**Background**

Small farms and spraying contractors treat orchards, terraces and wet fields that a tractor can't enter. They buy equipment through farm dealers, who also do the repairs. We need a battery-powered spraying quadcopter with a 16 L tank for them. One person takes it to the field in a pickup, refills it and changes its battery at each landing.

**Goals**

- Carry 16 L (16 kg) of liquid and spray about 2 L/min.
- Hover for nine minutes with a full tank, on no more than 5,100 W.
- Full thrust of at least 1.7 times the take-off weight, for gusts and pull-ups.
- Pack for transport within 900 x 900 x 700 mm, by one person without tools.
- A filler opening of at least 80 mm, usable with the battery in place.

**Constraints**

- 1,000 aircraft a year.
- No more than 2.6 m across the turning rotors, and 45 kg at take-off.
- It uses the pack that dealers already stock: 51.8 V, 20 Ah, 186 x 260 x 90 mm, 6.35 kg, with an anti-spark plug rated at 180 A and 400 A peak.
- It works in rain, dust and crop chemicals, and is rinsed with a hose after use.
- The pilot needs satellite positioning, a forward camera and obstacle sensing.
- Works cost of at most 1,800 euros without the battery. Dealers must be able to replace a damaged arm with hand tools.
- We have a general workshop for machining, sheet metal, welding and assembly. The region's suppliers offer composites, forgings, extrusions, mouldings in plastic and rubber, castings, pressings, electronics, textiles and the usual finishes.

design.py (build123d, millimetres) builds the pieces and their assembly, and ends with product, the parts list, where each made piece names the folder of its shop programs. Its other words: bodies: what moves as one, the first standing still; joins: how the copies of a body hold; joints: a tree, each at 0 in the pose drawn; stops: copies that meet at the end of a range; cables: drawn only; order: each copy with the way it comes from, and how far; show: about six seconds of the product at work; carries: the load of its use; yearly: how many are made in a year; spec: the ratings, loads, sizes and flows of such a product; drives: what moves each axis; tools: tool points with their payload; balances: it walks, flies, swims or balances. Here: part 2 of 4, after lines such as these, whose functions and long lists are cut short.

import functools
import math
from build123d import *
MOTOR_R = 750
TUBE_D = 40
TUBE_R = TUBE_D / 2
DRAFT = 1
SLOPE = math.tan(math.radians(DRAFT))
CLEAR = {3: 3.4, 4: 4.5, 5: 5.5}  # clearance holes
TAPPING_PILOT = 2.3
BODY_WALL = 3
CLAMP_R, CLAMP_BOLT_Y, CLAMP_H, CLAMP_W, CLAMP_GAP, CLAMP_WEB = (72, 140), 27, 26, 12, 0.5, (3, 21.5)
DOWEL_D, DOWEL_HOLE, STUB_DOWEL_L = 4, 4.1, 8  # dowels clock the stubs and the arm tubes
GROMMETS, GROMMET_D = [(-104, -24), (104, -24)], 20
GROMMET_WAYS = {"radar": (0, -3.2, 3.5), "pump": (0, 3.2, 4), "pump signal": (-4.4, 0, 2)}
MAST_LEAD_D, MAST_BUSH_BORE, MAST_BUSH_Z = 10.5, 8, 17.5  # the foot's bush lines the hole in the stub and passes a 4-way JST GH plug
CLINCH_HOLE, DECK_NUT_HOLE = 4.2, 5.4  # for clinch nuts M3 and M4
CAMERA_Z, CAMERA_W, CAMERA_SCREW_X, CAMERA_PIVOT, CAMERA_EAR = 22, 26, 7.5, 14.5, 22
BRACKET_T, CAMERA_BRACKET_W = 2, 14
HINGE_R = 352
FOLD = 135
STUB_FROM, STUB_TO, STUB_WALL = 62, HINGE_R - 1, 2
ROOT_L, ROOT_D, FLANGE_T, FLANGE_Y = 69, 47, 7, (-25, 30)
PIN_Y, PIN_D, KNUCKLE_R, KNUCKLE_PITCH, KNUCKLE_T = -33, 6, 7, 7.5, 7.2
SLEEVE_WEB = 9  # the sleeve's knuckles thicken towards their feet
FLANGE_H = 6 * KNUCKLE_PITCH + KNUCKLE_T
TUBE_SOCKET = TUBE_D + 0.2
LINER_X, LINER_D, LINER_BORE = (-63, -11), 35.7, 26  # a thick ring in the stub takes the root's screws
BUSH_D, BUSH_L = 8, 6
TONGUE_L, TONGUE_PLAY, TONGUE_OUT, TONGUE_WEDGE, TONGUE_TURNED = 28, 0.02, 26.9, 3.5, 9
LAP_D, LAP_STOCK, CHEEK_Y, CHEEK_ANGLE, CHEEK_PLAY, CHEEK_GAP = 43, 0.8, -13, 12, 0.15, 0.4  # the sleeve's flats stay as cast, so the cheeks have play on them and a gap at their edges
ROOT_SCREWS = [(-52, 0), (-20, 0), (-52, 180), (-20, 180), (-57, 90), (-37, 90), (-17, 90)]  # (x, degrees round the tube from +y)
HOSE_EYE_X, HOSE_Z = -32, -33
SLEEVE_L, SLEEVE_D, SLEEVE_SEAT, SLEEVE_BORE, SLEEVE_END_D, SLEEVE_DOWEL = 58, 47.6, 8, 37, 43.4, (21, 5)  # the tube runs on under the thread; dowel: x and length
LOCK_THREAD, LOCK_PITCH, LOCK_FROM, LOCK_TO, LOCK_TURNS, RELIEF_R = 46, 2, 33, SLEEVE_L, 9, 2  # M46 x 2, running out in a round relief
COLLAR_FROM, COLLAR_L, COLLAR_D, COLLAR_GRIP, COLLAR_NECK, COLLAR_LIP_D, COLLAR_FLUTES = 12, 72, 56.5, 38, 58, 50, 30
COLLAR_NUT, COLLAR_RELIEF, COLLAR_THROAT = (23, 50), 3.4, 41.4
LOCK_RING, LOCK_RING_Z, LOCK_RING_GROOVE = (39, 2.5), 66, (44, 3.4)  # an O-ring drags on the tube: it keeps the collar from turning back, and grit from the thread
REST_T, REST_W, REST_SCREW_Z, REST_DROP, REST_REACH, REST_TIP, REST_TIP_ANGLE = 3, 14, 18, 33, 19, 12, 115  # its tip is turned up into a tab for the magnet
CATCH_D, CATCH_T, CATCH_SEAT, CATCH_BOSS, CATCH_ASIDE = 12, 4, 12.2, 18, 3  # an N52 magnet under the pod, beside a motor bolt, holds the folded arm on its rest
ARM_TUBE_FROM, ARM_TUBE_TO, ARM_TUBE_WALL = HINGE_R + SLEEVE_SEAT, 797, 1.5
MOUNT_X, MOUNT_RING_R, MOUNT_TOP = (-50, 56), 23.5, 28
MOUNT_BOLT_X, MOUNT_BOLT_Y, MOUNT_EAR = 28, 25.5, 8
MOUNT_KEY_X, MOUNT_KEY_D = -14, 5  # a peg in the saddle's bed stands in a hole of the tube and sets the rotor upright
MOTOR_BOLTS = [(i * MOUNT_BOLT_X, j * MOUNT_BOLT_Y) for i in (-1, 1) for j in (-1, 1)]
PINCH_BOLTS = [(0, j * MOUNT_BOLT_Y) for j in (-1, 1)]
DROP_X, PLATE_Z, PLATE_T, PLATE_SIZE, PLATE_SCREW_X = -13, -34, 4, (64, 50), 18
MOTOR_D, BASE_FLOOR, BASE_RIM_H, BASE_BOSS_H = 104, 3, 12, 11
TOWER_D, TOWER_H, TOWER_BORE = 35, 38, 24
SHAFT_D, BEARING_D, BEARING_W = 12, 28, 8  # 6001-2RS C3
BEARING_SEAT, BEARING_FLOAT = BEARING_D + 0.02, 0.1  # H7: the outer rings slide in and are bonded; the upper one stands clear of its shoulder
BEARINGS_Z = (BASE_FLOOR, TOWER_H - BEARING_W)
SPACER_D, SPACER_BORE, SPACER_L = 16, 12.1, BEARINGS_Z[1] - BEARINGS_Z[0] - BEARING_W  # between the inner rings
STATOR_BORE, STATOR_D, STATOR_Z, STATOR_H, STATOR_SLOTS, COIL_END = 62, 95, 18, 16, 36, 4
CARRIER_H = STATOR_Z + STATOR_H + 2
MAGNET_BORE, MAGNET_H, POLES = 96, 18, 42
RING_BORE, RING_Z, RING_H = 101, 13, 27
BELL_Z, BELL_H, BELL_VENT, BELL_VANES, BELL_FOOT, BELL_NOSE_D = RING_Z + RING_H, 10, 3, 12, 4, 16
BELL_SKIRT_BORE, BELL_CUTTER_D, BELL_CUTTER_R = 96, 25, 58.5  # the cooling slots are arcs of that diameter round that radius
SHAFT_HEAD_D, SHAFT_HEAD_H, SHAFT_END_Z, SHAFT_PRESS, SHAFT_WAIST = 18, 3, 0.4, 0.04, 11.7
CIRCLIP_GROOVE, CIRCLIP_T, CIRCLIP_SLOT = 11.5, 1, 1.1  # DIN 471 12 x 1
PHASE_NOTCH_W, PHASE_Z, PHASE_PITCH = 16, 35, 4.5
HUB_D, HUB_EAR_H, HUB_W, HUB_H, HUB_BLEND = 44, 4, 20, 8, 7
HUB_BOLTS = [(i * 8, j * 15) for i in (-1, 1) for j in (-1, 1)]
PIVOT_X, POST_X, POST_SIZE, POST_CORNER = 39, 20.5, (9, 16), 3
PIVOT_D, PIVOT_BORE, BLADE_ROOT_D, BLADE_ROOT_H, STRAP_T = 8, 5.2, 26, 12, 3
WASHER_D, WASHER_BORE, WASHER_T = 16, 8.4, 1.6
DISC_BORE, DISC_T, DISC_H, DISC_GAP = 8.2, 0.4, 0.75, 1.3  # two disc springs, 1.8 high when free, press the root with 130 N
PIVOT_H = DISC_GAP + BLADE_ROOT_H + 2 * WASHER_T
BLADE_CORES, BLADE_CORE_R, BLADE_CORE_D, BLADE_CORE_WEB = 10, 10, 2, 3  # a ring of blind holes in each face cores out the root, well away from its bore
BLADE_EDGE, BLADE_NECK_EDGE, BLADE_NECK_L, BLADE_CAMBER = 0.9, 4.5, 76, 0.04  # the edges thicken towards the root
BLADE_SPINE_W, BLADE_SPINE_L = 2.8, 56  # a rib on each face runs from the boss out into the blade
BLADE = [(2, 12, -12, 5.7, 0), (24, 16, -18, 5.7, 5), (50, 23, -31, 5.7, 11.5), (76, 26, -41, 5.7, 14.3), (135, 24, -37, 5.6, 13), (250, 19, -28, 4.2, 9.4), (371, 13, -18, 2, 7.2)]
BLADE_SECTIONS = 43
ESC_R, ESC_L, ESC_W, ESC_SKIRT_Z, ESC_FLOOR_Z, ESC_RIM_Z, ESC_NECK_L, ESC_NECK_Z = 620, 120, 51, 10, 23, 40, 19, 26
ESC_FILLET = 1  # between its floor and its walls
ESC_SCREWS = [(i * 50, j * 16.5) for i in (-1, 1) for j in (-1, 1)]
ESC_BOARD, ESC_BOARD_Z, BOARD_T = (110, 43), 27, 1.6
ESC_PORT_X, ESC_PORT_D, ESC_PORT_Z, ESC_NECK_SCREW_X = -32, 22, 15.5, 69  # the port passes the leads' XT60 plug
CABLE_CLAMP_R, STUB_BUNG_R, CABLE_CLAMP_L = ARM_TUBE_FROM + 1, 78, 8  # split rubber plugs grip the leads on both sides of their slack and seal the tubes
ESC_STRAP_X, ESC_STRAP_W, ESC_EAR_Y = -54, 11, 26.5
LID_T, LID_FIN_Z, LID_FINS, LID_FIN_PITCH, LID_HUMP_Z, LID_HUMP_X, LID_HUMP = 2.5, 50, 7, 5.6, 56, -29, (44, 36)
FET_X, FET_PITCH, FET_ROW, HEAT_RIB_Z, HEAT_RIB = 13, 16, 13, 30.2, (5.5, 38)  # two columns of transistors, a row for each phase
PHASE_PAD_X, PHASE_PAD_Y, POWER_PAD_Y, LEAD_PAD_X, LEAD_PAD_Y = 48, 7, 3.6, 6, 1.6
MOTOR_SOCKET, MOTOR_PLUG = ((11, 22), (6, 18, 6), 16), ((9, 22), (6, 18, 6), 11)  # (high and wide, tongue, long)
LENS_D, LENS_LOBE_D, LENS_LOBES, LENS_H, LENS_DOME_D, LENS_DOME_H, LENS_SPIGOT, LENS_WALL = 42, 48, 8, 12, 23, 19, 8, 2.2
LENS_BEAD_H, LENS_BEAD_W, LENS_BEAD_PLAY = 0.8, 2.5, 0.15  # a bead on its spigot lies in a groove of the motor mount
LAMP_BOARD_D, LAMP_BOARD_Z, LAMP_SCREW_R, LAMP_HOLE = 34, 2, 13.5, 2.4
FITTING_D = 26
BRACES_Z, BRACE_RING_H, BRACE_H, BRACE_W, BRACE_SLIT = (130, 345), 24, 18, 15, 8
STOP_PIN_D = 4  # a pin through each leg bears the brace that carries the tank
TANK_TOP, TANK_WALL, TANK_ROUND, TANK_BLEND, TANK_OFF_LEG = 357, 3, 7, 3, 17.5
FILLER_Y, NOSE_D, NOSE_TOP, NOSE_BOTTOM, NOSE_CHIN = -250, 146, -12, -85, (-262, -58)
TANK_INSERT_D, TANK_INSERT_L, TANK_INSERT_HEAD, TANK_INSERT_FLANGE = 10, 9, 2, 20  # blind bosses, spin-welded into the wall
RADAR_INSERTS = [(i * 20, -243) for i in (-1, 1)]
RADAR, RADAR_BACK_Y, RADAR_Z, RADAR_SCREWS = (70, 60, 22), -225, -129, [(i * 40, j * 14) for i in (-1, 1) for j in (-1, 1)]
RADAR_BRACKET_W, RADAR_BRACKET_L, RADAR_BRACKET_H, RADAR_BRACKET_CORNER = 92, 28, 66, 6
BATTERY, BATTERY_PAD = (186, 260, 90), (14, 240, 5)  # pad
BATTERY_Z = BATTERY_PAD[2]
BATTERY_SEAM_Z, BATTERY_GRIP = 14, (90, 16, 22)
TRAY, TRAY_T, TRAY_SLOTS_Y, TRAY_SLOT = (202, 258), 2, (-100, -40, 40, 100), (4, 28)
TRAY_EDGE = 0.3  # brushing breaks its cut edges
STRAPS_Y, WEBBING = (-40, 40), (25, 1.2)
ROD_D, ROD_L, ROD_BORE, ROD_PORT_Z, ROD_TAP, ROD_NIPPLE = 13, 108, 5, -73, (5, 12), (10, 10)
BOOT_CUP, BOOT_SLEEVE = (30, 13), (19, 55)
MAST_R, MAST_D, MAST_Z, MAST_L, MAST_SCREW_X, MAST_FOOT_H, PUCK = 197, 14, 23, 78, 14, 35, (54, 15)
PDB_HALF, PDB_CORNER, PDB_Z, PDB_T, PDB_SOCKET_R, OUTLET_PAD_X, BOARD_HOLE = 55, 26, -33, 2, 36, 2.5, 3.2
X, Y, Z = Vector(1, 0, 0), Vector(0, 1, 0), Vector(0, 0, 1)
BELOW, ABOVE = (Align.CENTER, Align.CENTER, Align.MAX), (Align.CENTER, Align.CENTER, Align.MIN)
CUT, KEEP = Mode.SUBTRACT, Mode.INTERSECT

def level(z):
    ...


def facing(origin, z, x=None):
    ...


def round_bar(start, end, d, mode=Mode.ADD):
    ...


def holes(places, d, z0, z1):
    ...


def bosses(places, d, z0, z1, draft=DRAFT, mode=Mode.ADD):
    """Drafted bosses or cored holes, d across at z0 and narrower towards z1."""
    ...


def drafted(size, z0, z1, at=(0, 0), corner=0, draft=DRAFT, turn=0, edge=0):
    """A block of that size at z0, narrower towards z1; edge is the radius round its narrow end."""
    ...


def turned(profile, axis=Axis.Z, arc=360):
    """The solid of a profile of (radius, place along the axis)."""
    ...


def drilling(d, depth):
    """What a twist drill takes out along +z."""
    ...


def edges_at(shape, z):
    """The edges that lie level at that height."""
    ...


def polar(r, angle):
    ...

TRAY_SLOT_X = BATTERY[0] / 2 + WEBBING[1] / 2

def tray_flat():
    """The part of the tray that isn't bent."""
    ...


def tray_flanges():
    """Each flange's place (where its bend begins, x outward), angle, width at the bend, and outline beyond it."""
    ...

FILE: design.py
def tray_flange(angle, wide, outline):
    """A bend from x = 0 on and the leg beyond it, with their cut edges broken."""
    t = TRAY_T
    axis = Axis((0, 0, 2 * t), -Y) if angle > 0 else Axis((0, 0, -t), Y)
    with BuildSketch(Plane.YZ) as section:
        Rectangle(wide, t, align=(Align.CENTER, Align.MIN))
        chamfer(section.vertices(), TRAY_EDGE)
    with BuildPart() as leg:
        extrude(outline, t)
        rims = [edge for face in leg.faces().filter_by(Plane.XY) for edge in face.outer_wire().edges()]
        chamfer([edge for edge in rims if edge.center().X > TRAY_EDGE], TRAY_EDGE)
    root = section.sketch.face()
    return [Solid.extrude(root, -X * t), Solid.revolve(root, abs(angle), axis), leg.part.rotate(axis, abs(angle))]


def make_battery_tray():
    flanges = [place * solid for place, *flange in tray_flanges() for solid in tray_flange(*flange)]
    with BuildPart() as tray:
        extrude(tray_flat(), TRAY_T)
        chamfer([edge for face in tray.faces().filter_by(Plane.XY) for edge in face.outer_wire().edges()], TRAY_EDGE)
        add(flanges)
    return tray.part


RADAR_BRACKET_Z = NOSE_BOTTOM - TANK_INSERT_HEAD
RADAR_BRACKET_HOLES = [(x, y - RADAR_BACK_Y) for x, y in RADAR_INSERTS]
RADAR_BRACKET_NUTS = [(x, RADAR_Z - RADAR_BRACKET_Z + z) for x, z in RADAR_SCREWS]


def make_radar_bracket():
    """Its top lies on z = 0, and the radar's back on y = 0."""
    t = BRACKET_T
    with BuildPart() as bracket:
        with BuildSketch(Plane.YZ) as section:
            Polygon((-RADAR_BRACKET_L, 0), (-RADAR_BRACKET_L, -t), (0, -t), (0, -RADAR_BRACKET_H), (t, -RADAR_BRACKET_H), (t, 0), align=None)
            fillet(section.vertices().sort_by_distance((t, 0))[0], 2 * t)
            fillet(section.vertices().sort_by_distance((0, -t))[0], t)
        extrude(amount=RADAR_BRACKET_W / 2, both=True)
        fillet(bracket.edges().filter_by(Axis.Z).group_by(Axis.Y)[0] + bracket.edges().filter_by(Axis.Y).group_by(Axis.Z)[0], RADAR_BRACKET_CORNER)
        holes(RADAR_BRACKET_HOLES, CLEAR[4], -t, 0)
        for x, z in RADAR_BRACKET_NUTS:
            round_bar((x, 0, z), (x, t, z), CLINCH_HOLE, CUT)
    return bracket.part


# Arm and hinge

def round_tube(x, angle, r):
    """A place on a tube along x, with z pointing outward."""
    return facing((x, *polar(r, angle)), (0, *polar(1, angle)), X)


def radial_holes(places, d):
    add([Solid.make_cylinder(d / 2, 16, Plane(round_tube(x, angle, 12))) for x, angle in places], mode=CUT)


ROOT_HOLES = ROOT_SCREWS + [(HOSE_EYE_X, 270)]
STUB_HOLES = [(HINGE_R + x, angle) for x, angle in ROOT_HOLES]
STUB_DOWEL = (CLAMP_R[0], 90)
TUBE_KEYS = [((HINGE_R + SLEEVE_DOWEL[0], 180), DOWEL_HOLE), ((MOTOR_R + MOUNT_KEY_X, 90), MOUNT_KEY_D + 0.1)]
MAST_TAPS = [(MAST_R + s * MAST_SCREW_X, 90) for s in (-1, 1)]


def make_stub():
    with BuildPart() as stub:
        round_bar((STUB_FROM, 0, 0), (STUB_TO, 0, 0), TUBE_D)
        round_bar((STUB_FROM, 0, 0), (STUB_TO, 0, 0), TUBE_D - 2 * STUB_WALL, CUT)
        radial_holes(STUB_HOLES, CLEAR[4])
        radial_holes([STUB_DOWEL], DOWEL_HOLE)
    return stub.part


def make_stub_liner():
    (x0, x1), r, bore = LINER_X, LINER_D / 2, LINER_BORE / 2
    with BuildPart() as liner:
        add(turned([(bore + 1, x0), (r - 0.5, x0), (r, x0 + 0.5), (r, x1 - 0.5), (r - 0.5, x1), (bore + 1, x1), (bore, x1 - 1), (bore, x0 + 1)], Axis.X))
        radial_holes(ROOT_HOLES, 4)
    return liner.part


def make_mast_stub():
    with BuildPart() as stub:
        add(make_stub())
        radial_holes(MAST_TAPS, 3)
        radial_holes([(MAST_R, 90)], MAST_LEAD_D)
    return stub.part


def make_arm_tube():
    with BuildPart() as tube:
        round_bar((ARM_TUBE_FROM, 0, 0), (ARM_TUBE_TO, 0, 0), TUBE_D)
        round_bar((ARM_TUBE_FROM, 0, 0), (ARM_TUBE_TO, 0, 0), TUBE_D - 2 * ARM_TUBE_WALL, CUT)
        radial_holes([(ESC_R + ESC_PORT_X, 90)], ESC_PORT_D)
        radial_holes([(ESC_R + ESC_NECK_SCREW_X, 90)], TAPPING_PILOT)
        for place, d in TUBE_KEYS:
            radial_holes([place], d)
    return tube.part


def knuckle(z, side, reach, web=KNUCKLE_R):
    """A hinge knuckle round the pin, with a web on that side of the joint face which reaches to y = reach and is that thick at its foot."""
    t, r = KNUCKLE_T / 2, KNUCKLE_R
    with BuildPart() as part:
        with BuildSketch(level(z)):
            with Locations((0, PIN_Y)):
                Circle(r)
            Polygon(*[(0, PIN_Y), (side * r, PIN_Y), (side * web, PIN_Y + r), (side * web, reach), (0, reach)][::side], align=None)
        extrude(amount=t, both=True)
        with BuildSketch(Plane.XZ):
            lean = (web + 1) * SLOPE
            Polygon((0, z + t), (-web - 1, z + t - lean), (-web - 1, z - t + lean), (0, z - t), (web + 1, z - t + lean), (web + 1, z + t - lean), align=None)
        extrude(amount=60, mode=KEEP)
    return part.part


def root_radius(x):
    return ROOT_D / 2 + (x + FLANGE_T) * math.tan(math.radians(0.6))


def sleeve_radius(x):
    return SLEEVE_D / 2 - x * math.tan(math.radians(0.55))


def tongue_radius(x):
    return TONGUE_OUT - x * math.tan(math.radians(TONGUE_WEDGE))


def lap_radius(x):
    return LAP_D / 2 + x * SLOPE


SLEEVE_RELIEF = LOCK_FROM - RELIEF_R
CHEEK_EDGE = Plane((0, CHEEK_Y, 0), z_dir=Y.rotate(Axis.Z, CHEEK_ANGLE))


def lap_seat(play=0):
    """The sleeve's seat in the tongue: half round, with a flat above and below. It runs out in the thread's relief."""
    with BuildPart() as seat:
        with BuildSketch():
            SlotCenterToCenter(LAP_D, 2 * (lap_radius(SLEEVE_RELIEF) + play))
        extrude(amount=SLEEVE_RELIEF + 1, taper=DRAFT)
    return facing((SLEEVE_RELIEF, -LAP_D / 2, 0), -X, Y) * seat.part


def lap_recess(d=COLLAR_D):
    """What the sleeve leaves free for the tongue, out to that diameter."""
    with BuildPart() as recess:
        round_bar((0, 0, 0), (SLEEVE_RELIEF, 0, 0), d)
        split(bisect_by=CHEEK_EDGE.offset(-CHEEK_GAP))
        add(lap_seat(), mode=CUT)
    return recess.part


ROOT_KNUCKLES, SLEEVE_KNUCKLES = [k * KNUCKLE_PITCH for k in (-3, -1, 1, 3)], [k * KNUCKLE_PITCH for k in (-2, 0, 2)]
REST = Pos(0, FLANGE_Y[1], 0) * Rot(0, 0, DRAFT) * Pos(-FLANGE_T / 2, 0, 0)  # on the flange's drafted edge
REST_SCREWS = [REST * facing((0, 0, s * REST_SCREW_Z), Y) for s in (-1, 1)]
REST_TAP_DEPTH = 10


def make_hinge_root():
    """Machined all over from a forged blank"""
    y0, y1 = FLANGE_Y
    stock = 0.3
    cone = [(tongue_radius(TONGUE_TURNED) + stock, TONGUE_TURNED), (tongue_radius(TONGUE_TURNED), TONGUE_TURNED), (tongue_radius(TONGUE_L), TONGUE_L)]
    foot, tip = (lap_radius(x) + TONGUE_PLAY for x in (0, TONGUE_L))
    tongue = [(foot, 0), (tongue_radius(0) + stock, 0), *cone, (tip, TONGUE_L)]
    bore = TUBE_SOCKET / 2
    with BuildPart() as root:
        with BuildSketch(Plane.YZ):
            with Locations(((y0 + y1) / 2, 0)):
                Rectangle(y1 - y0, FLANGE_H)
        extrude(amount=-FLANGE_T, taper=DRAFT)
        add(turned([(0, -ROOT_L), (root_radius(-ROOT_L), -ROOT_L), (root_radius(-FLANGE_T), -FLANGE_T), (0, -FLANGE_T)], Axis.X))
        add([knuckle(z, -1, y0 + 1) for z in ROOT_KNUCKLES])
        with BuildPart(mode=Mode.ADD):
            add(turned(tongue, Axis.X).rotate(Axis.X, 180))
            split(bisect_by=CHEEK_EDGE)
            add(Pos(0, -LAP_STOCK) * lap_seat(CHEEK_PLAY), mode=CUT)
        add(turned([(0, -ROOT_L), (bore, -ROOT_L), (bore, -0.5), (bore + 0.5, 0), (0, 0)], Axis.X), mode=CUT)
        holes([(0, PIN_Y)], PIN_D, -FLANGE_H, FLANGE_H)
        radial_holes(ROOT_HOLES, CLEAR[4])
        add([Solid.make_cylinder(1.5, REST_TAP_DEPTH + 1, Plane(seat).offset(-REST_TAP_DEPTH)) for seat in REST_SCREWS], mode=CUT)
    return root.part


def make_hinge_sleeve(cast=False):
    bore, socket, end, thread = SLEEVE_BORE / 2, TUBE_SOCKET / 2, SLEEVE_END_D / 2, LOCK_THREAD / 2
    pad_y = PIN_Y + KNUCKLE_R + 0.4
    with BuildPart() as sleeve:
        add(turned([(0, 0), (tongue_radius(0), 0), (tongue_radius(TONGUE_L), TONGUE_L), (0, TONGUE_L)], Axis.X))  # its share of the collar's cone
        split(bisect_by=Plane((0, pad_y, 0), z_dir=(-SLOPE, 1, 0)))
        add(turned([(0, 0), (sleeve_radius(0), 0), (sleeve_radius(SLEEVE_L), SLEEVE_L), (0, SLEEVE_L)], Axis.X))
        add([knuckle(z, 1, -12, SLEEVE_WEB) for z in SLEEVE_KNUCKLES])
        with BuildSketch(Plane.YZ):  # a pad behind the knuckles shortens their webs
            with Locations((pad_y, 0)):
                Rectangle(12, 4 * KNUCKLE_PITCH + KNUCKLE_T - 1, align=(Align.MIN, Align.CENTER))
        extrude(amount=SLEEVE_WEB, taper=DRAFT)
        add(lap_recess(), mode=CUT)
        add(turned([(0, 0), (bore + 1.5, 0), (bore + 0.5, 0.7), (bore + 0.2, 2), (bore, SLEEVE_SEAT + 0.5), (socket - 0.9, SLEEVE_SEAT + 0.5), (socket - 0.3, SLEEVE_L), (0, SLEEVE_L)], Axis.X), mode=CUT)
        if not cast:
            add(turned([(0, SLEEVE_SEAT), (socket, SLEEVE_SEAT), (socket, SLEEVE_L - 0.5), (socket + 0.5, SLEEVE_L), (0, SLEEVE_L)], Axis.X), mode=CUT)
            add(turned([(25, SLEEVE_RELIEF), (thread, SLEEVE_RELIEF), (thread, LOCK_TO - 1), (thread - 1, LOCK_TO), (25, LOCK_TO)], Axis.X), mode=CUT)
            with BuildSketch():
                with Locations((SLEEVE_RELIEF, end + RELIEF_R)):
                    Circle(RELIEF_R)
            revolve(axis=Axis.X, mode=CUT)
            radial_holes([(SLEEVE_DOWEL[0], 180)], DOWEL_D)
            holes([(0, PIN_Y)], BUSH_D, -FLANGE_H, FLANGE_H)
    return sleeve.part


COLLAR_GROOVE = (COLLAR_NECK, COLLAR_NECK + 3, COLLAR_LIP_D - 2)


def make_lock_collar(cast=False):
    """Along z from its mouth, whose cone wedges the root's tongue."""
    r, lip, (nut0, nut1), thread = COLLAR_D / 2, COLLAR_LIP_D / 2, COLLAR_NUT, LOCK_THREAD / 2
    mouth, throat = tongue_radius(COLLAR_FROM), tongue_radius(COLLAR_FROM + nut0)
    relief, bore, (groove, wide) = nut1 + COLLAR_RELIEF, COLLAR_THROAT / 2, LOCK_RING_GROOVE
    inside = [(bore - 0.6, COLLAR_L), (bore - 0.3, relief - 0.4), (thread - 1.9, relief - 0.4), (thread - 1.4, nut0 - 0.4), (throat - 0.4, nut0 - 0.4), (mouth - 0.4, 0)] if cast else [
        (bore, COLLAR_L), (bore, relief), (thread + 0.2, relief), (thread + 0.2, nut1), (thread, nut1), (thread, nut0), (throat, nut0), (mouth, 0)]
    with BuildPart() as collar:
        add(turned([(r, 0), (r - 0.5, COLLAR_GRIP), (lip, COLLAR_NECK), (lip - 0.2, COLLAR_L), *inside]))
        flute = Solid.make_cylinder(1.6, COLLAR_NECK, Plane((r + 0.9, 0, -1), z_dir=(-0.015, 0, 1)))
        add([flute.rotate(Axis.Z, (k + 0.5) * 360 / COLLAR_FLUTES) for k in range(COLLAR_FLUTES)], mode=CUT)
        if not cast:
            z0, z1, d = COLLAR_GROOVE
            add(turned([(d / 2, z0), (r, z0), (r, z1), (d / 2, z1)]), mode=CUT)
            holes([(0, 0)], groove, LOCK_RING_Z - wide / 2, LOCK_RING_Z + wide / 2)
    return collar.part


CENTRE_DEPTH = 1.8


def centre_hole(z):
    return [(0, z + CENTRE_DEPTH), (CENTRE_DEPTH * math.tan(math.radians(30)), z)]


PIN_GRIP = FLANGE_H + 0.3
PIN_HEAD, PIN_GROOVE, PIN_L, PIN_FIT = (11, 2.5), (5, 0.75), PIN_GRIP + 3, PIN_D - 0.03  # groove for DIN 6799 5


def make_hinge_pin():
    (head, high), (groove, wide), r = PIN_HEAD, PIN_GROOVE, PIN_FIT / 2
    with BuildPart() as pin:
        add(turned([(0, high), (head / 2, high), (head / 2, 0), (r, 0), (r, -PIN_L + 0.5), (r - 0.5, -PIN_L), *centre_hole(-PIN_L)[::-1]]))
        add(turned([(groove / 2, -PIN_GRIP), (head, -PIN_GRIP), (head, -PIN_GRIP - wide), (groove / 2, -PIN_GRIP - wide)]), mode=CUT)
    return pin.part


def make_arm_rest():
    """The next arm's pod comes to lie against the flat of its tip."""
    t, mid = REST_T, 1.5 * REST_T
    with BuildPart() as rest:
        with BuildSketch(Plane.YZ):
            with BuildLine():
                upright = Line((t / 2, FLANGE_H / 2), (t / 2, -REST_DROP))
                heel = JernArc(upright @ 1, upright % 1, mid, 90)
                sole = PolarLine(heel @ 1, REST_REACH, direction=heel % 1)
                toe = JernArc(sole @ 1, sole % 1, mid, REST_TIP_ANGLE)
                PolarLine(toe @ 1, REST_TIP, direction=toe % 1)
            trace(line_width=t)
        extrude(amount=REST_W / 2, both=True)
        for s in (-1, 1):
            round_bar((0, 0, s * REST_SCREW_Z), (0, t, s * REST_SCREW_Z), CLEAR[3], CUT)
    return rest.part


def rest_tip():
    """The middle of the outer face of a rest's tip, with z pointing out of it."""
    mid, (c, s) = 1.5 * REST_T, polar(1, REST_TIP_ANGLE)
    out = mid + REST_T / 2
    return facing((0, REST_T / 2 + mid + REST_REACH + out * s + REST_TIP / 2 * c, -REST_DROP - out * c + REST_TIP / 2 * s), (0, s, -c), X)


FOLDED_POD = Pos(HINGE_R, PIN_Y) * Rot(0, 0, -FOLD) * Pos(MOTOR_R - HINGE_R, -PIN_Y)
CATCH = FOLDED_POD.inverse() * Rot(0, 0, -90) * Pos(HINGE_R, 0) * REST * rest_tip() * Pos(CATCH_ASIDE, 0)  # where the neighbour's rest meets the pod
CATCH_CORE, CATCH_CORE_D, CATCH_CORE_Z = tuple((CATCH * Pos(0, 0, 7.5)).position)[:2], 9, CATCH.position.Z - 2


# Motor mount

def half_pipe(side):
    """The half ring that lies on the tube, above it or below."""
    x0, x1 = MOUNT_X
    round_bar((x0 - 1, 0, 0), (x1 + 1, 0, 0), 2 * MOUNT_RING_R)
    add(drafted((x1 - x0, 60), side * CLAMP_GAP, side * 30, ((x0 + x1) / 2, 0)), mode=KEEP)


def lens_bead(play=0):
    low, high, crest = -LENS_SPIGOT - play, LENS_BEAD_W - LENS_SPIGOT + play, TUBE_R + LENS_BEAD_H + play
    return [(TUBE_R, low), (crest, low + LENS_BEAD_H / 2), (crest, high - LENS_BEAD_H / 2), (TUBE_R, high)]


def tube_bed():
    round_bar((-100, 0, 0), (100, 0, 0), TUBE_D, CUT)
    groove = lens_bead(LENS_BEAD_PLAY)
    add(facing((MOUNT_X[1], 0, 0), X, Y) * turned([(0, groove[0][1]), *groove, (0, groove[-1][1])]), mode=CUT)


PINCH_BOSS_H = 13


def make_motor_saddle(cast=False):
    with BuildPart() as saddle:
        half_pipe(1)
        add(drafted((88, 2 * MOUNT_RING_R + 0.6), CLAMP_GAP, MOUNT_TOP, (3, 0), 4))
        with BuildPart(mode=CUT):
            add(drafted((81, 2 * MOUNT_RING_R - 6), MOUNT_TOP, 14, (3, 0), 2, 2))
            round_bar((-60, 0, 0), (60, 0, 0), 2 * MOUNT_RING_R - 1, CUT)
        bosses(MOTOR_BOLTS, 10, CLAMP_GAP, MOUNT_TOP)
        bosses(PINCH_BOLTS, 9, CLAMP_GAP, PINCH_BOSS_H)
        tube_bed()
        bosses([(MOUNT_KEY_X, 0)], MOUNT_KEY_D, TUBE_R + 0.5, TUBE_R - ARM_TUBE_WALL, 2)
        bosses(MOTOR_BOLTS, CLEAR[4] + 1, CLAMP_GAP, MOUNT_TOP, mode=CUT)
        bosses(PINCH_BOLTS, 3, CLAMP_GAP, PINCH_BOSS_H, mode=CUT) if cast else holes(PINCH_BOLTS, 4, 0, PINCH_BOSS_H)
    return saddle.part


PLATE_SCREWS = [(s * PLATE_SCREW_X, 0) for s in (-1, 1)]
PLATE_TAP_DEPTH = 10


def make_mount_cap(cast=False):
    screws = [(DROP_X + x, y) for x, y in PLATE_SCREWS]
    behind_catch = tuple((CATCH * Pos(0, 0, 6)).position)[:2]
    with BuildPart() as cap:
        half_pipe(-1)
        add(drafted((47, 26), -17, PLATE_Z, (DROP_X, 0), 4, 1.5))
        with BuildPart(mode=CUT):
            add(drafted((40, 20), PLATE_Z, -20, (DROP_X, 0), 2, 3))
            round_bar((-60, 0, 0), (60, 0, 0), 2 * MOUNT_RING_R - 1, CUT)
        bosses(screws, 9, -21, PLATE_Z, 2.5)
        with BuildPart():
            bosses([behind_catch], CATCH_BOSS, -MOUNT_EAR, CATCH.position.Z - 7, 2)
            split(bisect_by=Plane(CATCH))
        bosses([CATCH_CORE], CATCH_CORE_D, -MOUNT_EAR, CATCH_CORE_Z, 2, CUT)
        bosses(MOTOR_BOLTS + PINCH_BOLTS, 10, -CLAMP_GAP, -MOUNT_EAR)
        tube_bed()
        bosses(MOTOR_BOLTS + PINCH_BOLTS, CLEAR[4] + 0.3, -CLAMP_GAP, -MOUNT_EAR, mode=CUT)
        bosses(MOTOR_BOLTS + PINCH_BOLTS, 7.4, -MOUNT_EAR, -MOUNT_TOP, -DRAFT, CUT)
        bosses(screws, 3, PLATE_Z, PLATE_Z + 9, mode=CUT) if cast else holes(screws, 4, PLATE_Z, PLATE_Z + PLATE_TAP_DEPTH)
        if not cast:
            add(CATCH * drilling(CATCH_SEAT, CATCH_T), mode=CUT)
    return cap.part


def make_nozzle_plate():
    w, h = PLATE_SIZE
    with BuildPart() as plate:
        with BuildSketch() as flat:
            Rectangle(w, h)
            with Locations((0, h / 2 + 36), (0, -h / 2 - 36), (w / 2 + 37, 0), (-w / 2 - 37, 0)):
                Circle(40, mode=CUT)
            fillet(flat.vertices(), 4)
        extrude(amount=PLATE_T)
        holes(PLATE_SCREWS, CLEAR[4], 0, PLATE_T)
        holes([(0, 0)], CLEAR[ROD_TAP[0]], 0, PLATE_T)
    return plate.part


# Motor

CARRIER_SEAT = STATOR_BORE - 0.06
BASE_VENTS = [polar(42, a) for a in (0, 75, 105, 255, 285)]


def make_motor_base(cast=False):
    r, seat, bore, stock = MOTOR_D / 2, CARRIER_SEAT / 2, TOWER_BORE / 2, 0.4 * cast
    low, high, ring = BEARINGS_Z[0] + BEARING_W, BEARINGS_Z[1] - BEARING_FLOAT, BEARING_SEAT / 2 - stock
    lean = 0.3 * cast
    lead_in = [(ring, TOWER_H)] if cast else [(ring, TOWER_H - 0.5), (ring + 0.5, TOWER_H)]
    lead_out = [(ring, 0)] if cast else [(ring + 0.5, 0), (ring, 0.5)]
    profile = [*lead_out, (ring - lean, low - stock), (bore + 0.4, low - stock), (bore, high + stock), (ring - lean, high + stock), *lead_in,
               (TOWER_D / 2 - 0.6, TOWER_H), (TOWER_D / 2, BASE_FLOOR), (seat - 3.6, BASE_FLOOR), (seat - 2.8, CARRIER_H),
               *([(seat + stock, CARRIER_H)] if cast else [(seat - 0.5, CARRIER_H), (seat, CARRIER_H - 0.5)]), (seat + stock + lean, STATOR_Z + stock), (seat + 1.2, STATOR_Z + stock),
               (seat + 1.5, BASE_FLOOR), (r - 2.8, BASE_FLOOR), (r - 2.5, BASE_RIM_H), (r - 0.3, BASE_RIM_H), (r, 0)]
    with BuildPart() as base:
        add(turned(profile))
        add([drafted((13, 2.6), BASE_FLOOR - 1, 26, polar(22.5, a), turn=a) for a in range(0, 360, 60)])
        bosses(MOTOR_BOLTS, 9, BASE_FLOOR, BASE_BOSS_H)
        add([drafted((7, 7.5), BASE_FLOOR - 1, BASE_BOSS_H, (0.9 * x, 0.9 * y), turn=math.degrees(math.atan2(y, x))) for x, y in MOTOR_BOLTS])
        add(drafted((12, PHASE_NOTCH_W), BASE_RIM_H, BASE_FLOOR, (-r, 0), draft=3), mode=CUT)
        bosses(BASE_VENTS, 10, 0, BASE_FLOOR, 3, CUT)
        bosses(MOTOR_BOLTS, 3, 0, BASE_BOSS_H, mode=CUT) if cast else holes(MOTOR_BOLTS, 4, 0, BASE_BOSS_H)
    return base.part


BELL_SPIGOT = RING_BORE + 0.06  # pressed into the ring, with retaining compound
BELL_NOSE_Z = TOWER_H - BELL_Z
BELL_SLOTS = [k * 360 / BELL_VANES for k in range(BELL_VANES)]


def make_bell_cap(cast=False):
    """z = 0 is the top of the rotor ring; its vanes pump air out through the slots in its skirt."""
    r, stock, skirt = MOTOR_D / 2, 0.4 * cast, BELL_SKIRT_BORE / 2
    spigot = BELL_SPIGOT / 2 + stock
    with BuildPart() as bell:
        add(turned([(0, BELL_H), (24, BELL_H), (r - 0.1, BELL_VENT + 2.2), (r, -stock), (spigot, -stock), (spigot - 0.1 * cast, -BELL_FOOT), (skirt + 0.3, -BELL_FOOT), (skirt, BELL_VENT + 0.3),
                    (24, BELL_H - 2.5), (10.3, BELL_H - 2.5), (10, -1), (BELL_NOSE_D / 2 + 0.1, -1), (BELL_NOSE_D / 2, BELL_NOSE_Z - stock), (0, BELL_NOSE_Z - stock)]))
        with BuildPart():
            for a in BELL_SLOTS:
                add(drafted((r - 6, 3), BELL_H, 0, polar(r / 2 + 5, a + 180 / BELL_VANES), turn=a + 180 / BELL_VANES))
            add(turned([(9, BELL_H - 1), (24, BELL_H - 1), (r - 2, BELL_VENT + 1), (r - 2, 0), (9, 0)]), mode=KEEP)
        bosses(HUB_BOLTS, 9, BELL_H - 1, 0)
        if cast:
            bosses([(0, 0)], SHAFT_D - 0.8, BELL_NOSE_Z - stock, BELL_H, mode=CUT)
            bosses(HUB_BOLTS, 3, 0, BELL_H, mode=CUT)
        else:
            holes([(0, 0)], SHAFT_D, BELL_NOSE_Z, BELL_H)
            holes(HUB_BOLTS, 4, 0, BELL_H)
            holes([polar(BELL_CUTTER_R, a) for a in BELL_SLOTS], BELL_CUTTER_D, 0, BELL_VENT)
    return bell.part


def make_rotor_ring():
    with BuildPart() as ring:
        Cylinder(MOTOR_D / 2, RING_H, align=ABOVE)
        Hole(RING_BORE / 2)
        chamfer(ring.faces().sort_by(Axis.Z)[-1].inner_wires()[0].edges(), 0.3)
    return ring.part


SHAFT_TOP = BELL_Z + BELL_H
SHAFT_SEAT, SHAFT_PILOT = SHAFT_D + 0.006, SHAFT_HEAD_D - 0.04
SHAFT_WAIST_Z = (BEARINGS_Z[0] + BEARING_W + 1, BEARINGS_Z[1] - 1)

def make_motor_shaft():
    """z as on the motor's base"""
    seat, press, head, top = SHAFT_SEAT / 2, (SHAFT_D + SHAFT_PRESS) / 2, SHAFT_PILOT / 2, SHAFT_TOP + SHAFT_HEAD_H
    waist, (low, high) = SHAFT_WAIST / 2, SHAFT_WAIST_Z
    with BuildPart() as shaft:
        add(turned([*centre_hole(SHAFT_END_Z), (seat - 0.4, SHAFT_END_Z), (seat, SHAFT_END_Z + 0.4), (seat, low), (waist, low + 1), (waist, high - 1), (seat, high), (seat, TOWER_H), (press, TOWER_H + 1), (press, SHAFT_TOP),
                    (head, SHAFT_TOP), (head, top - 0.5), (head - 0.5, top), (0, top)]))
        add(turned([(CIRCLIP_GROOVE / 2, BEARINGS_Z[0] - CIRCLIP_SLOT), (head, BEARINGS_Z[0] - CIRCLIP_SLOT), (head, BEARINGS_Z[0]), (CIRCLIP_GROOVE / 2, BEARINGS_Z[0])]), mode=CUT)
    return shaft.part


def make_bearing_spacer():
    with BuildPart() as spacer:
        Cylinder(SPACER_D / 2, SPACER_L, align=ABOVE)
        Hole(SPACER_BORE / 2)
    return spacer.part


# Propeller

PIVOTS, POSTS = [(s * PIVOT_X, 0) for s in (1, -1)], [(s * POST_X, 0) for s in (1, -1)]
POST_TAP_DEPTH = 10


def hub_outline():
    with BuildSketch() as flat:
        SlotCenterToCenter(2 * PIVOT_X, HUB_W)
        Circle(HUB_D / 2)
        fillet([v for v in flat.vertices() if abs(v.X) < HUB_D / 2 and abs(v.Y) > 1], HUB_BLEND)
    return flat.sketch


def make_hub():
    with BuildPart() as hub:
        extrude(hub_outline(), HUB_EAR_H)
        with BuildSketch():
            SlotCenterToCenter(2 * PIVOT_X, HUB_W)
        extrude(amount=HUB_H)
        with BuildSketch(level(HUB_H)):
            with Locations(*POSTS):
                RectangleRounded(*POST_SIZE, POST_CORNER)
        extrude(amount=PIVOT_H)
        holes([(0, 0)], SHAFT_HEAD_D, 0, HUB_H)
        holes(HUB_BOLTS, CLEAR[4], 0, HUB_H)
        holes(PIVOTS, 5, 0, HUB_H)
        holes(POSTS, 4, HUB_H + PIVOT_H - POST_TAP_DEPTH, HUB_H + PIVOT_H)
    return hub.part


def make_hub_strap():
    with BuildPart() as strap:
        with BuildSketch():
            SlotCenterToCenter(2 * PIVOT_X, HUB_W)
            with GridLocations(18, 0, 2, 1):
                RectangleRounded(10, 12, 3, mode=CUT)
        extrude(amount=STRAP_T)
        holes(PIVOTS, PIVOT_BORE, 0, STRAP_T)
        holes(POSTS, CLEAR[4], 0, STRAP_T)
    return strap.part


def make_pivot_sleeve():
    with BuildPart() as sleeve:
        Cylinder(PIVOT_D / 2, PIVOT_H, align=ABOVE)
        chamfer(sleeve.edges().filter_by(GeomType.CIRCLE).sort_by(Axis.Z)[-1], 0.3)
        Hole(PIVOT_BORE / 2)
    return sleeve.part


def blade_rows():
    """Rows at even steps on smooth curves through the listed ones."""
    rates = [[(v - u) / (b[0] - a[0]) for u, v in zip(a, b)] for a, b in zip(BLADE, BLADE[1:])]
    slopes = [rates[0], *([2 * p * q / (p + q) if p * q > 0 else 0 for p, q in zip(a, b)] for a, b in zip(rates, rates[1:])), rates[-1]]
    rows = []
    for i in range(BLADE_SECTIONS):
        x = BLADE[0][0] + (BLADE[-1][0] - BLADE[0][0]) * i / (BLADE_SECTIONS - 1)
        k = max(j for j in range(len(rates)) if BLADE[j][0] <= x)
        h = BLADE[k + 1][0] - BLADE[k][0]
        t = (x - BLADE[k][0]) / h
        rows.append([(1 + 2 * t) * (1 - t) ** 2 * a + t * (1 - t) ** 2 * h * p + t * t * (3 - 2 * t) * b + t * t * (t - 1) * h * q for a, b, p, q in zip(BLADE[k], BLADE[k + 1], slopes[k], slopes[k + 1])])
    return rows


def aerofoil(row, hand, side):
    """Points from leading to trailing edge on the upper (1) or lower (-1) face, or on the camber line (0)."""
    x, lead, trail, thick, pitch = row
    points, edge = [], BLADE_EDGE + (BLADE_NECK_EDGE - BLADE_EDGE) * max(1 - (x / BLADE_NECK_L) ** 2, 0) ** 2
    for u, full in ((0, 0), (0.12, 0.72), (0.35, 1), (0.65, 0.68), (1, 0)):
        y = lead + (trail - lead) * u
        camber = y * math.tan(math.radians(pitch)) + 4 * BLADE_CAMBER * (lead - trail) * u * (1 - u) * min(pitch / 5, 1)
        points.append(Vector(x, hand * y, camber + side * (edge + (thick - edge) * full) / 2))
    return points


def blade_curve(points):
    return Edge.make_spline(points, parameters=[0, 0.14, 0.36, 0.65, 1])


def make_blade(hand=1):
    sections = []
    for row in blade_rows():
        upper, lower = aerofoil(row, hand, 1), aerofoil(row, hand, -1)
        sections.append(Wire([blade_curve(upper), Edge.make_line(upper[-1], lower[-1]), blade_curve(lower), Edge.make_line(lower[0], upper[0])]))
    with BuildPart() as blade:
        add(Solid.make_loft(sections))
        for side in (-1, 1):
            bosses([(0, 0)], BLADE_ROOT_D, 0, side * BLADE_ROOT_H / 2)
        spine = [(BLADE_ROOT_D / 2 - 1.5, BLADE_ROOT_H / 2 - 0.1), (BLADE_SPINE_L, 2)]  # (station, half height)
        add(Solid.make_loft([Wire.make_polygon([(x, y * (BLADE_SPINE_W / 2 - 0.3 * abs(z)), z * h + rise) for y, z in ((1, 0), (1, 1), (-1, 1), (-1, 0), (-1, -1), (1, -1))])
                             for (x, h), rise in zip(spine, (0, 2))], ruled=True))
        holes([(0, 0)], PIVOT_D + 0.25, -BLADE_ROOT_H, BLADE_ROOT_H)
        cores = [polar(BLADE_CORE_R, (k + 0.5) * 360 / BLADE_CORES) for k in range(BLADE_CORES)]
        for side in (-1, 1):
            bosses(cores, BLADE_CORE_D, side * BLADE_ROOT_H / 2, side * BLADE_CORE_WEB / 2, mode=CUT)
    return blade.part


def make_ccw_blade():
    return make_blade(1)


def make_cw_blade():
    return make_blade(-1)


# Speed controller and lamp

ESC_EARS = [(ESC_STRAP_X, s * ESC_EAR_Y) for s in (-1, 1)]
ESC_EAR_TOP = 22


def make_controller_case():
    """A bead of silicone seals the lid, the motor's socket and the port; it is left out"""
    half, under = ESC_L / 2, ESC_FLOOR_Z - 2
    with BuildPart() as case:
        add(drafted((ESC_L, ESC_W), ESC_SKIRT_Z, ESC_RIM_Z, corner=4))
        add(drafted((ESC_NECK_L + 6, 42), ESC_SKIRT_Z, ESC_NECK_Z - 2, (half + ESC_NECK_L / 2 - 3, 0), 3))
        add([drafted((ESC_NECK_L, 2.4), ESC_NECK_Z - 3, ESC_NECK_Z + 7, (half + ESC_NECK_L / 2 - 2, s * (MOTOR_PLUG[0][1] / 2 + 2))) for s in (-1, 1)])
        add(drafted((ESC_L - 5, ESC_W - 5), ESC_SKIRT_Z, under, corner=2, edge=ESC_FILLET), mode=CUT)
        add(drafted((ESC_NECK_L - 2.5, 37), ESC_SKIRT_Z, under, (half + ESC_NECK_L / 2 - 1.25, 0), 2, edge=ESC_FILLET), mode=CUT)
        add(drafted((ESC_L - 5, ESC_W - 5), ESC_RIM_Z, ESC_FLOOR_Z, corner=2, edge=ESC_FILLET), mode=CUT)
        add(drafted((8, MOTOR_SOCKET[0][1] + 1), ESC_RIM_Z, BOARD_TOP - 0.2, (half, 0), draft=1.5), mode=CUT)
        add([drafted((2.4, 3.4), ESC_FLOOR_Z, ESC_BOARD_Z, (FET_X + i * FET_PITCH / 2, j * ESC_BOARD[1] / 2)) for i in (-1, 1) for j in (-1, 1)])  # they back the board under the lid's ribs
        bosses(ESC_EARS, 7.5, ESC_SKIRT_Z, ESC_EAR_TOP)
        bosses(ESC_SCREWS, 7, ESC_FLOOR_Z, ESC_BOARD_Z)
        bosses(ESC_SCREWS + [(ESC_NECK_SCREW_X, 0)], 6.5, under, 16)
        tube_bed()
        bosses([(ESC_PORT_X, 0)], ESC_PORT_D - 0.2, under, ESC_PORT_Z)  # spigot in the tube's port
        bosses([(ESC_PORT_X, 0)], ESC_PORT_D - 3.2, ESC_FLOOR_Z, ESC_PORT_Z, mode=CUT)
        bosses(ESC_SCREWS, TAPPING_PILOT + 0.1, ESC_BOARD_Z, 17, 0.7, CUT)
        bosses(ESC_EARS, TAPPING_PILOT + 0.1, ESC_SKIRT_Z, ESC_EAR_TOP - 1.5, 0.7, CUT)
        holes([(ESC_NECK_SCREW_X, 0)], CLEAR[3], 16, ESC_NECK_Z)
    return case.part


STRAP_TOP, STRAP_WALL = ESC_SKIRT_Z, 2.5
STRAP_LEAN, STRAP_BED_LEAN = 1.4, 4  # of its legs, outside and towards the tube, where the mould's halves shut on each other


def strap_form(r, lean, reach):
    """A round bed whose flanks run on as tangents that lean outward."""
    (y, z), high = polar(r, -lean), 24
    top = y + (high - z) * math.tan(math.radians(lean))
    with BuildPart() as form:
        with BuildSketch(Plane.YZ):
            with BuildLine():
                ThreePointArc((-y, z), (0, -r), (y, z))
                Polyline((y, z), (top, high), (-top, high), (-y, z))
            make_face()
        extrude(amount=reach, both=True)
    return form.part


def make_controller_strap():
    ears = [(0, y) for x, y in ESC_EARS]
    with BuildPart() as strap:
        add(strap_form(TUBE_R + STRAP_WALL, STRAP_LEAN, ESC_STRAP_W))
        add(strap_form(TUBE_R, STRAP_BED_LEAN, ESC_STRAP_W), mode=CUT)
        add(drafted((ESC_STRAP_W, 60), STRAP_TOP, -30), mode=KEEP)
        bosses(ears, 8.6, STRAP_TOP, 0)
        bosses(ears, CLEAR[3] + 0.3, STRAP_TOP, 0, mode=CUT)
    return strap.part


LID_TOP = ESC_RIM_Z + LID_T
BOARD_TOP = ESC_BOARD_Z + BOARD_T


def make_controller_lid():
    w, h = ESC_L - 1, ESC_W - 1
    with BuildPart() as lid:
        add([drafted((w, 2.4), LID_TOP - 1, LID_FIN_Z, (0, (k - LID_FINS // 2) * LID_FIN_PITCH), draft=2) for k in range(LID_FINS)])
        with BuildSketch(Plane.XZ):
            Polygon((-w / 2 + 1, LID_TOP - 1), (w / 2 - 1, LID_TOP - 1), (w / 2 - 9, LID_FIN_Z), (-w / 2 + 9, LID_FIN_Z), align=None)
        extrude(amount=h, both=True, mode=KEEP)
        add(drafted((w, h), ESC_RIM_Z, LID_TOP, corner=3.5, draft=4))
        add(drafted((LID_HUMP[0] + 6, LID_HUMP[1] + 8), LID_TOP, LID_HUMP_Z, (LID_HUMP_X + 4, 0), draft=20))
        bosses(ESC_SCREWS, 7.6, LID_HUMP_Z, LID_TOP, 2, CUT)
        add(drafted((LID_HUMP[0] - 2, LID_HUMP[1] + 3), ESC_RIM_Z, LID_HUMP_Z - 2.2, (LID_HUMP_X + 6, 0), draft=18), mode=CUT)  # room for the capacitors
        add([drafted(HEAT_RIB, ESC_RIM_Z, HEAT_RIB_Z, (FET_X + s * FET_PITCH / 2, 0), draft=2) for s in (-1, 1)])  # over the transistors
        bosses(ESC_SCREWS, 7, ESC_RIM_Z, BOARD_TOP)
        bosses(ESC_SCREWS, CLEAR[3] + 0.3, LID_TOP, BOARD_TOP, mode=CUT)
    return lid.part


def make_controller_board():
    with BuildPart() as board:
        with BuildSketch() as flat:
            Rectangle(*ESC_BOARD)
            chamfer(flat.vertices(), 1.5)
        extrude(amount=BOARD_T)
        holes(ESC_SCREWS, BOARD_HOLE, 0, BOARD_T)
        holes([(ESC_PORT_X, s * POWER_PAD_Y) for s in (-1, 1)], 3.75, 0, BOARD_T)
        holes([(PHASE_PAD_X, s * PHASE_PAD_Y) for s in (-1, 0, 1)], 3, 0, BOARD_T)
    return board.part


LAMP_SCREWS = [(s * LAMP_SCREW_R, 0) for s in (-1, 1)]


def make_lamp_lens():
    w, dome, bore = LENS_WALL, LENS_DOME_D / 2, TUBE_R - LENS_WALL
    with BuildPart() as lens:
        add(turned([(0, -LENS_SPIGOT), *lens_bead(), (TUBE_R, 0), (LENS_D / 2, 0), (LENS_D / 2 - 0.3, LENS_H - 1), (LENS_D / 2 - 2, LENS_H),
                    (dome, LENS_H), (dome - 0.6, LENS_DOME_H - 2), (dome - 3, LENS_DOME_H), (0, LENS_DOME_H)]))
        fillet(edges_at(lens, LENS_H).filter_by(GeomType.CIRCLE).sort_by(SortBy.RADIUS)[0], w / 2)
        bosses([polar(LENS_LOBE_D / 2 - 2.8, (k + 0.5) * 360 / LENS_LOBES) for k in range(LENS_LOBES)], 5.6, 0, LENS_H + 1.5, 2)
        with BuildPart(mode=CUT) as room:
            add(turned([(0, -LENS_SPIGOT), (bore + 0.3, -LENS_SPIGOT), (bore, LENS_H - w), (dome - w, LENS_H - w), (dome - w - 0.6, LENS_DOME_H - 3), (dome - 4, LENS_DOME_H - w), (0, LENS_DOME_H - w)]))
            fillet(room.edges().filter_by(GeomType.CIRCLE) - edges_at(room, -LENS_SPIGOT), w / 2)
        bosses(LAMP_SCREWS, 4.8, LENS_H - w, LAMP_BOARD_Z + BOARD_T)
        holes(LAMP_SCREWS, 1.8, LAMP_BOARD_Z, LENS_H - w)
    return lens.part


def make_lamp_board():
    with BuildPart() as board:
        Cylinder(LAMP_BOARD_D / 2, BOARD_T, align=ABOVE)
        holes(LAMP_SCREWS, LAMP_HOLE, 0, BOARD_T)
    return board.part


# Spray drop

ROD_RELIEF = 2
ROD_BORE_TOP = ROD_PORT_Z + 6


def make_drop_rod():
    (tap, deep), (nipple, low), r = ROD_TAP, ROD_NIPPLE, ROD_D / 2
    bottom, neck = -ROD_L - low, nipple / 2 - 0.7
    with BuildPart() as rod:
        add(turned([(0, 0), (r, 0), (r, -ROD_L), (neck, -ROD_L), (neck, -ROD_L - ROD_RELIEF), (nipple / 2, -ROD_L - ROD_RELIEF), (nipple / 2, bottom + 0.7), (neck, bottom), (0, bottom)]))
        holes([(0, 0)], tap, -deep, 0)
        holes([(0, 0)], ROD_BORE, bottom, ROD_BORE_TOP)
        round_bar((0.5, 0, ROD_PORT_Z), (-ROD_D, 0, ROD_PORT_Z), 5, CUT)
    return rod.part


def make_drop_boot():
    (cup, cup_h), (sleeve, sleeve_h), bore = BOOT_CUP, BOOT_SLEEVE, ROD_D / 2 - 0.35
    with BuildPart() as boot:
        add(turned([(cup / 2 - 2.5, 0), (cup / 2 - 0.5, 0), (cup / 2 - 1, -cup_h + 2), (cup / 2 - 3, -cup_h), (sleeve / 2 + 0.5, -cup_h), (sleeve / 2 - 0.5, -sleeve_h),
                    (bore, -sleeve_h), (bore, -cup_h + 4), (cup / 2 - 3.5, -cup_h + 4)]))
    return boot.part


# Standard parts

HEADS = {("ISO4762", 3): (5.5, 3), ("ISO4762", 4): (7, 4), ("ISO7380", 3): (5.7, 1.65), ("ISO7380", 4): (7.6, 2.2), ("ISO7380", 5): (9.5, 2.75),
         ("TAPPING", 2.2): (4.2, 1.83), ("TAPPING", 2.9): (5.5, 2.41)}


def make_screw(kind, d, length):
    head, high = HEADS[kind, d]
    r, k = d / 2, head / 2
    crown = {"ISO4762": [(k, 0.9 * high), (k - 0.1 * high, high)], "ISO7380": [(k, 0.15 * high), (0.9 * k, 0.4 * high), (0.4 * k, high)], "TAPPING": [(k, 0.57 * high), (0.65 * k, high)]}[kind]
    tip = [(0.2 * r, -length), (r, 0.8 * d - length)] if kind == "TAPPING" else [(0.77 * r, -length), (r, 0.12 * d - length)]
    with BuildPart() as screw:
        add(turned([(0, -length), *tip, (r, 0), (k, 0), *crown, (0, high)]))
        with BuildSketch(level(high)):
            RegularPolygon(0.38 * d if kind == "ISO4762" else 0.28 * d, 6, major_radius=False)
        extrude(amount=-0.55 * high, mode=CUT)
    return screw.part


def make_lock_nut():
    with BuildPart() as nut:
        with BuildSketch():
            RegularPolygon(3.5, 6, major_radius=False)
        extrude(amount=3.2)
        add(turned([(0, 3.2), (3.3, 3.2), (2.8, 5), (0, 5)]))
        holes([(0, 0)], 4, 0, 5)
    return nut.part


def make_ring(outside, bore, z0, z1):
    with BuildPart() as ring:
        round_bar((0, 0, z0), (0, 0, z1), outside)
        holes([(0, 0)], bore, z0, z1)
    return ring.part


def make_disc_spring():
    """Its inner edge stands on z = 0."""
    inner, outer = DISC_BORE / 2, WASHER_D / 2
    with BuildPart() as disc:
        add(turned([(inner, 0), (outer, DISC_H - DISC_T), (outer, DISC_H), (inner, DISC_T)]))
    return disc.part


def make_magnet():
    with BuildPart() as magnet:
        Cylinder(CATCH_D / 2, CATCH_T, align=ABOVE)
        chamfer(magnet.edges().filter_by(GeomType.CIRCLE), 0.2)
    return magnet.part


def make_spring_pin():
    with BuildPart() as pin:
        Cylinder(STOP_PIN_D / 2, FITTING_D)
        chamfer(pin.edges().filter_by(GeomType.CIRCLE), 0.3)
        Hole(STOP_PIN_D / 2 - 0.8)
        Box(STOP_PIN_D, 0.4, FITTING_D, align=(Align.MIN, Align.CENTER, Align.CENTER), mode=CUT)
    return pin.part


def make_clinch_nut(d=3):
    hole, body, high = {3: (CLINCH_HOLE, 6.3, 1.5), 4: (DECK_NUT_HOLE, 7.9, 2)}[d]
    with BuildPart() as nut:
        add(turned([(d / 2, -0.9), (hole / 2, -0.9), (hole / 2, 0), (body / 2, 0), (body / 2, high), (d / 2, high)]))
    return nut.part


def make_dowel(length):
    with BuildPart() as dowel:
        Cylinder(DOWEL_D / 2, length, align=ABOVE)
        chamfer(dowel.edges().filter_by(GeomType.CIRCLE), 0.4)
    return dowel.part


def make_o_ring(bore, cord):
    with BuildPart() as ring:
        Torus((bore + cord) / 2, cord / 2)
    return ring.part


def make_panel_nut(d=5, flats=8, high=2.7):
    with BuildPart() as nut:
        with BuildSketch():
            RegularPolygon(flats / 2, 6, major_radius=False)
            Circle(d / 2, mode=CUT)
        extrude(amount=high)
    return nut.part


def make_cable_clamp(d, ways):
    """It opens at a slit to each way, which is left out"""
    with BuildPart() as clamp:
        Cylinder(d / 2 + 0.15, CABLE_CLAMP_L, align=ABOVE)
        chamfer(clamp.edges().filter_by(GeomType.CIRCLE), 1)
        for x, y, lead in ways.values():
            holes([(x, y)], lead, 0, CABLE_CLAMP_L)
    return clamp.part


BEARING_RACE = 17.1


def make_circlip():
    with BuildPart() as clip:
        with BuildSketch():
            with Locations((0, 0.36)):
                Circle(CIRCLIP_GROOVE / 2 + 1.44)
            with Locations((0, -3.4)):
                Rectangle(10, 6, align=(Align.CENTER, Align.MAX))
            Circle(CIRCLIP_GROOVE / 2 + 3.3, mode=KEEP)
            Circle(CIRCLIP_GROOVE / 2, mode=CUT)
            Rectangle(3.3, 12, align=(Align.CENTER, Align.MAX), mode=CUT)
        extrude(amount=CIRCLIP_T)
    return clip.part


def make_e_clip():
    with BuildPart() as clip:
        with BuildSketch():
            Circle(5.5)
            Circle(PIN_GROOVE[0] / 2, mode=CUT)
            Rectangle(6, 4.2, align=(Align.MIN, Align.CENTER), mode=CUT)
        extrude(amount=0.7)
    return clip.part


def make_grommet():
    """It opens at a slit to each way, and a skin closes the ways that aren't used; both are left out"""
    r, lip, barb, t = GROMMET_D / 2, 12.5, 0.6, 2
    with BuildPart() as grommet:
        add(turned([(0, -t), (lip - 1, -t), (lip, -1), (lip, 0), (r, 0), (r, BODY_WALL), (r + barb, BODY_WALL), (r - barb, BODY_WALL + t), (0, BODY_WALL + t)]))
        for x, y, lead in GROMMET_WAYS.values():
            holes([(x, y)], lead, -t, BODY_WALL + t)
    return grommet.part


HANGER_SPACER = (TANK_INSERT_HEAD + TRAY_T, TANK_OFF_LEG - BRACE_W / 2)  # from the rail to the brace
TANK_INSERT_FLOOR = 2 - TANK_INSERT_L


def make_tank_insert():
    r, flange = TANK_INSERT_D / 2, TANK_INSERT_FLANGE / 2
    with BuildPart() as insert:
        add(turned([(0, -TANK_INSERT_L), (r - 0.5, -TANK_INSERT_L), (r, 0.5 - TANK_INSERT_L), (r, 0), (flange, 0), (flange, TANK_INSERT_HEAD), (0, TANK_INSERT_HEAD)]))
        holes([(0, 0)], 4, TANK_INSERT_FLOOR, TANK_INSERT_HEAD)
    return insert.part


EYE_SEAT, EYE_STUD = root_radius(HOSE_EYE_X + 3.5), 10


def make_hose_eye():
    centre = -HOSE_Z - EYE_SEAT
    with BuildPart() as eye:
        round_bar((0, 0, -EYE_STUD), (0, 0, 0), 4)
        round_bar((0, 0, 0), (0, 0, centre), 7)
        round_bar((-4, 0, centre), (4, 0, centre), 12)
        round_bar((-4, 0, centre), (4, 0, centre), 8.6, CUT)
    return eye.part


# Bought units

def make_stator():
    """36 wound teeth on a laminated yoke"""
    yoke, tip = STATOR_BORE / 2 + 3, STATOR_D / 2
    with BuildPart() as stator:
        with BuildSketch():
            Circle(tip)
            Circle(tip - 1.5, mode=CUT)
            Circle(yoke)
            Circle(STATOR_BORE / 2, mode=CUT)
        extrude(amount=STATOR_H)
        with BuildSketch(level(-COIL_END)):
            with PolarLocations((yoke + tip - 1.5) / 2, STATOR_SLOTS):
                Rectangle(tip - yoke - 0.5, 5)
        extrude(amount=STATOR_H + 2 * COIL_END)
    return stator.part


def make_magnet_ring():
    """42 poles in a cage"""
    with BuildPart() as magnets:
        with BuildSketch():
            Circle(RING_BORE / 2 - 0.03)
            Circle(MAGNET_BORE / 2, mode=CUT)
            with PolarLocations(MAGNET_BORE / 2, POLES):
                Rectangle(3, 1, mode=CUT)
        extrude(amount=MAGNET_H)
    return magnets.part


def make_module(size):
    """A cased board with a row of keyed sockets in each end."""
    w, l, h = size
    with BuildPart() as module:
        with BuildSketch():
            RectangleRounded(w, l, 3)
        extrude(amount=h)
        chamfer(module.faces().sort_by(Axis.Z)[-1].edges(), 1)
        with Locations((0, l / 2, h / 2), (0, -l / 2, h / 2)):
            Box(w - 10, 8, 6, mode=CUT)
    return module.part


def make_receiver():
    (d, h), socket = PUCK, 5
    with BuildPart() as puck:
        add(turned([(0, 0), (MAST_D / 2 + 0.05, 0), (MAST_D / 2 + 0.05, -socket), (d / 2 - 6, -socket), (d / 2, -1), (d / 2, h - socket - 5), (d / 2 - 2, h - socket - 2.5),
                    (d / 2 - 6, h - socket - 1.5), (d / 2 - 6.5, h - socket - 2.2), (d / 2 - 7, h - socket - 1.2), (10, h - socket), (0, h - socket)]))
    return puck.part


def make_camera():
    """z runs forward from its pivot."""
    with BuildPart() as camera:
        Box(CAMERA_W, 19, 16)
        chamfer(camera.edges().filter_by(Axis.Z), 2)
        add(turned([(0, 8), (6, 8), (6, 13), (7.5, 13), (7.5, 21), (6, 21), (5.5, 20), (0, 21.5)]))
        for s in (-1, 1):
            round_bar((s * CAMERA_W / 2, 0, 0), (s * (CAMERA_W / 2 - 5), 0, 0), 3, CUT)
    return camera.part


RADAR_FLANGE = 4


def make_radar():
    w, h, t = RADAR
    with BuildPart() as radar:
        with BuildSketch():
            RectangleRounded(RADAR_BRACKET_W - 2, h - 14, 4)
        extrude(amount=RADAR_FLANGE)
        with BuildSketch():
            RectangleRounded(w, h, 6)
        extrude(amount=t)
        chamfer(radar.faces().sort_by(Axis.Z)[-1].edges(), 1.5)
        holes(RADAR_SCREWS, CLEAR[3], 0, RADAR_FLANGE)
    return radar.part


def make_block(size, corner):
    with BuildPart() as block:
        Box(*size, align=ABOVE)
        chamfer(block.edges().filter_by(Axis.Z), corner)
    return block.part


def make_battery():
    w, l, h = BATTERY
    with BuildPart() as battery:
        add(make_block(BATTERY, 3))
        with BuildSketch(level(BATTERY_SEAM_Z)):  # the seam of its case
            Rectangle(w, l)
            RectangleRounded(w - 1.6, l - 1.6, 6, mode=CUT)
        extrude(amount=1, mode=CUT)
        with Locations((0, l / 2, h - BATTERY_GRIP[2])):
            Box(BATTERY_GRIP[0], 2 * BATTERY_GRIP[1], BATTERY_GRIP[2], mode=CUT)
    return battery.part


def make_battery_strap():
    (wide, t), high = WEBBING, TRAY_T + BATTERY_Z + BATTERY[2]
    with BuildPart() as strap:
        with BuildSketch(Plane.XZ):
            with Locations((0, high / 2)):
                RectangleRounded(2 * TRAY_SLOT_X + t, high + 2 * t, t + 0.3)
                Rectangle(2 * TRAY_SLOT_X - t, high, mode=CUT)
            with Locations((TRAY_SLOT_X + 1.5, 0.6 * high)):
                Rectangle(3, 30)  # buckle
        extrude(amount=wide / 2, both=True)
    return strap.part


INLET_H = 16
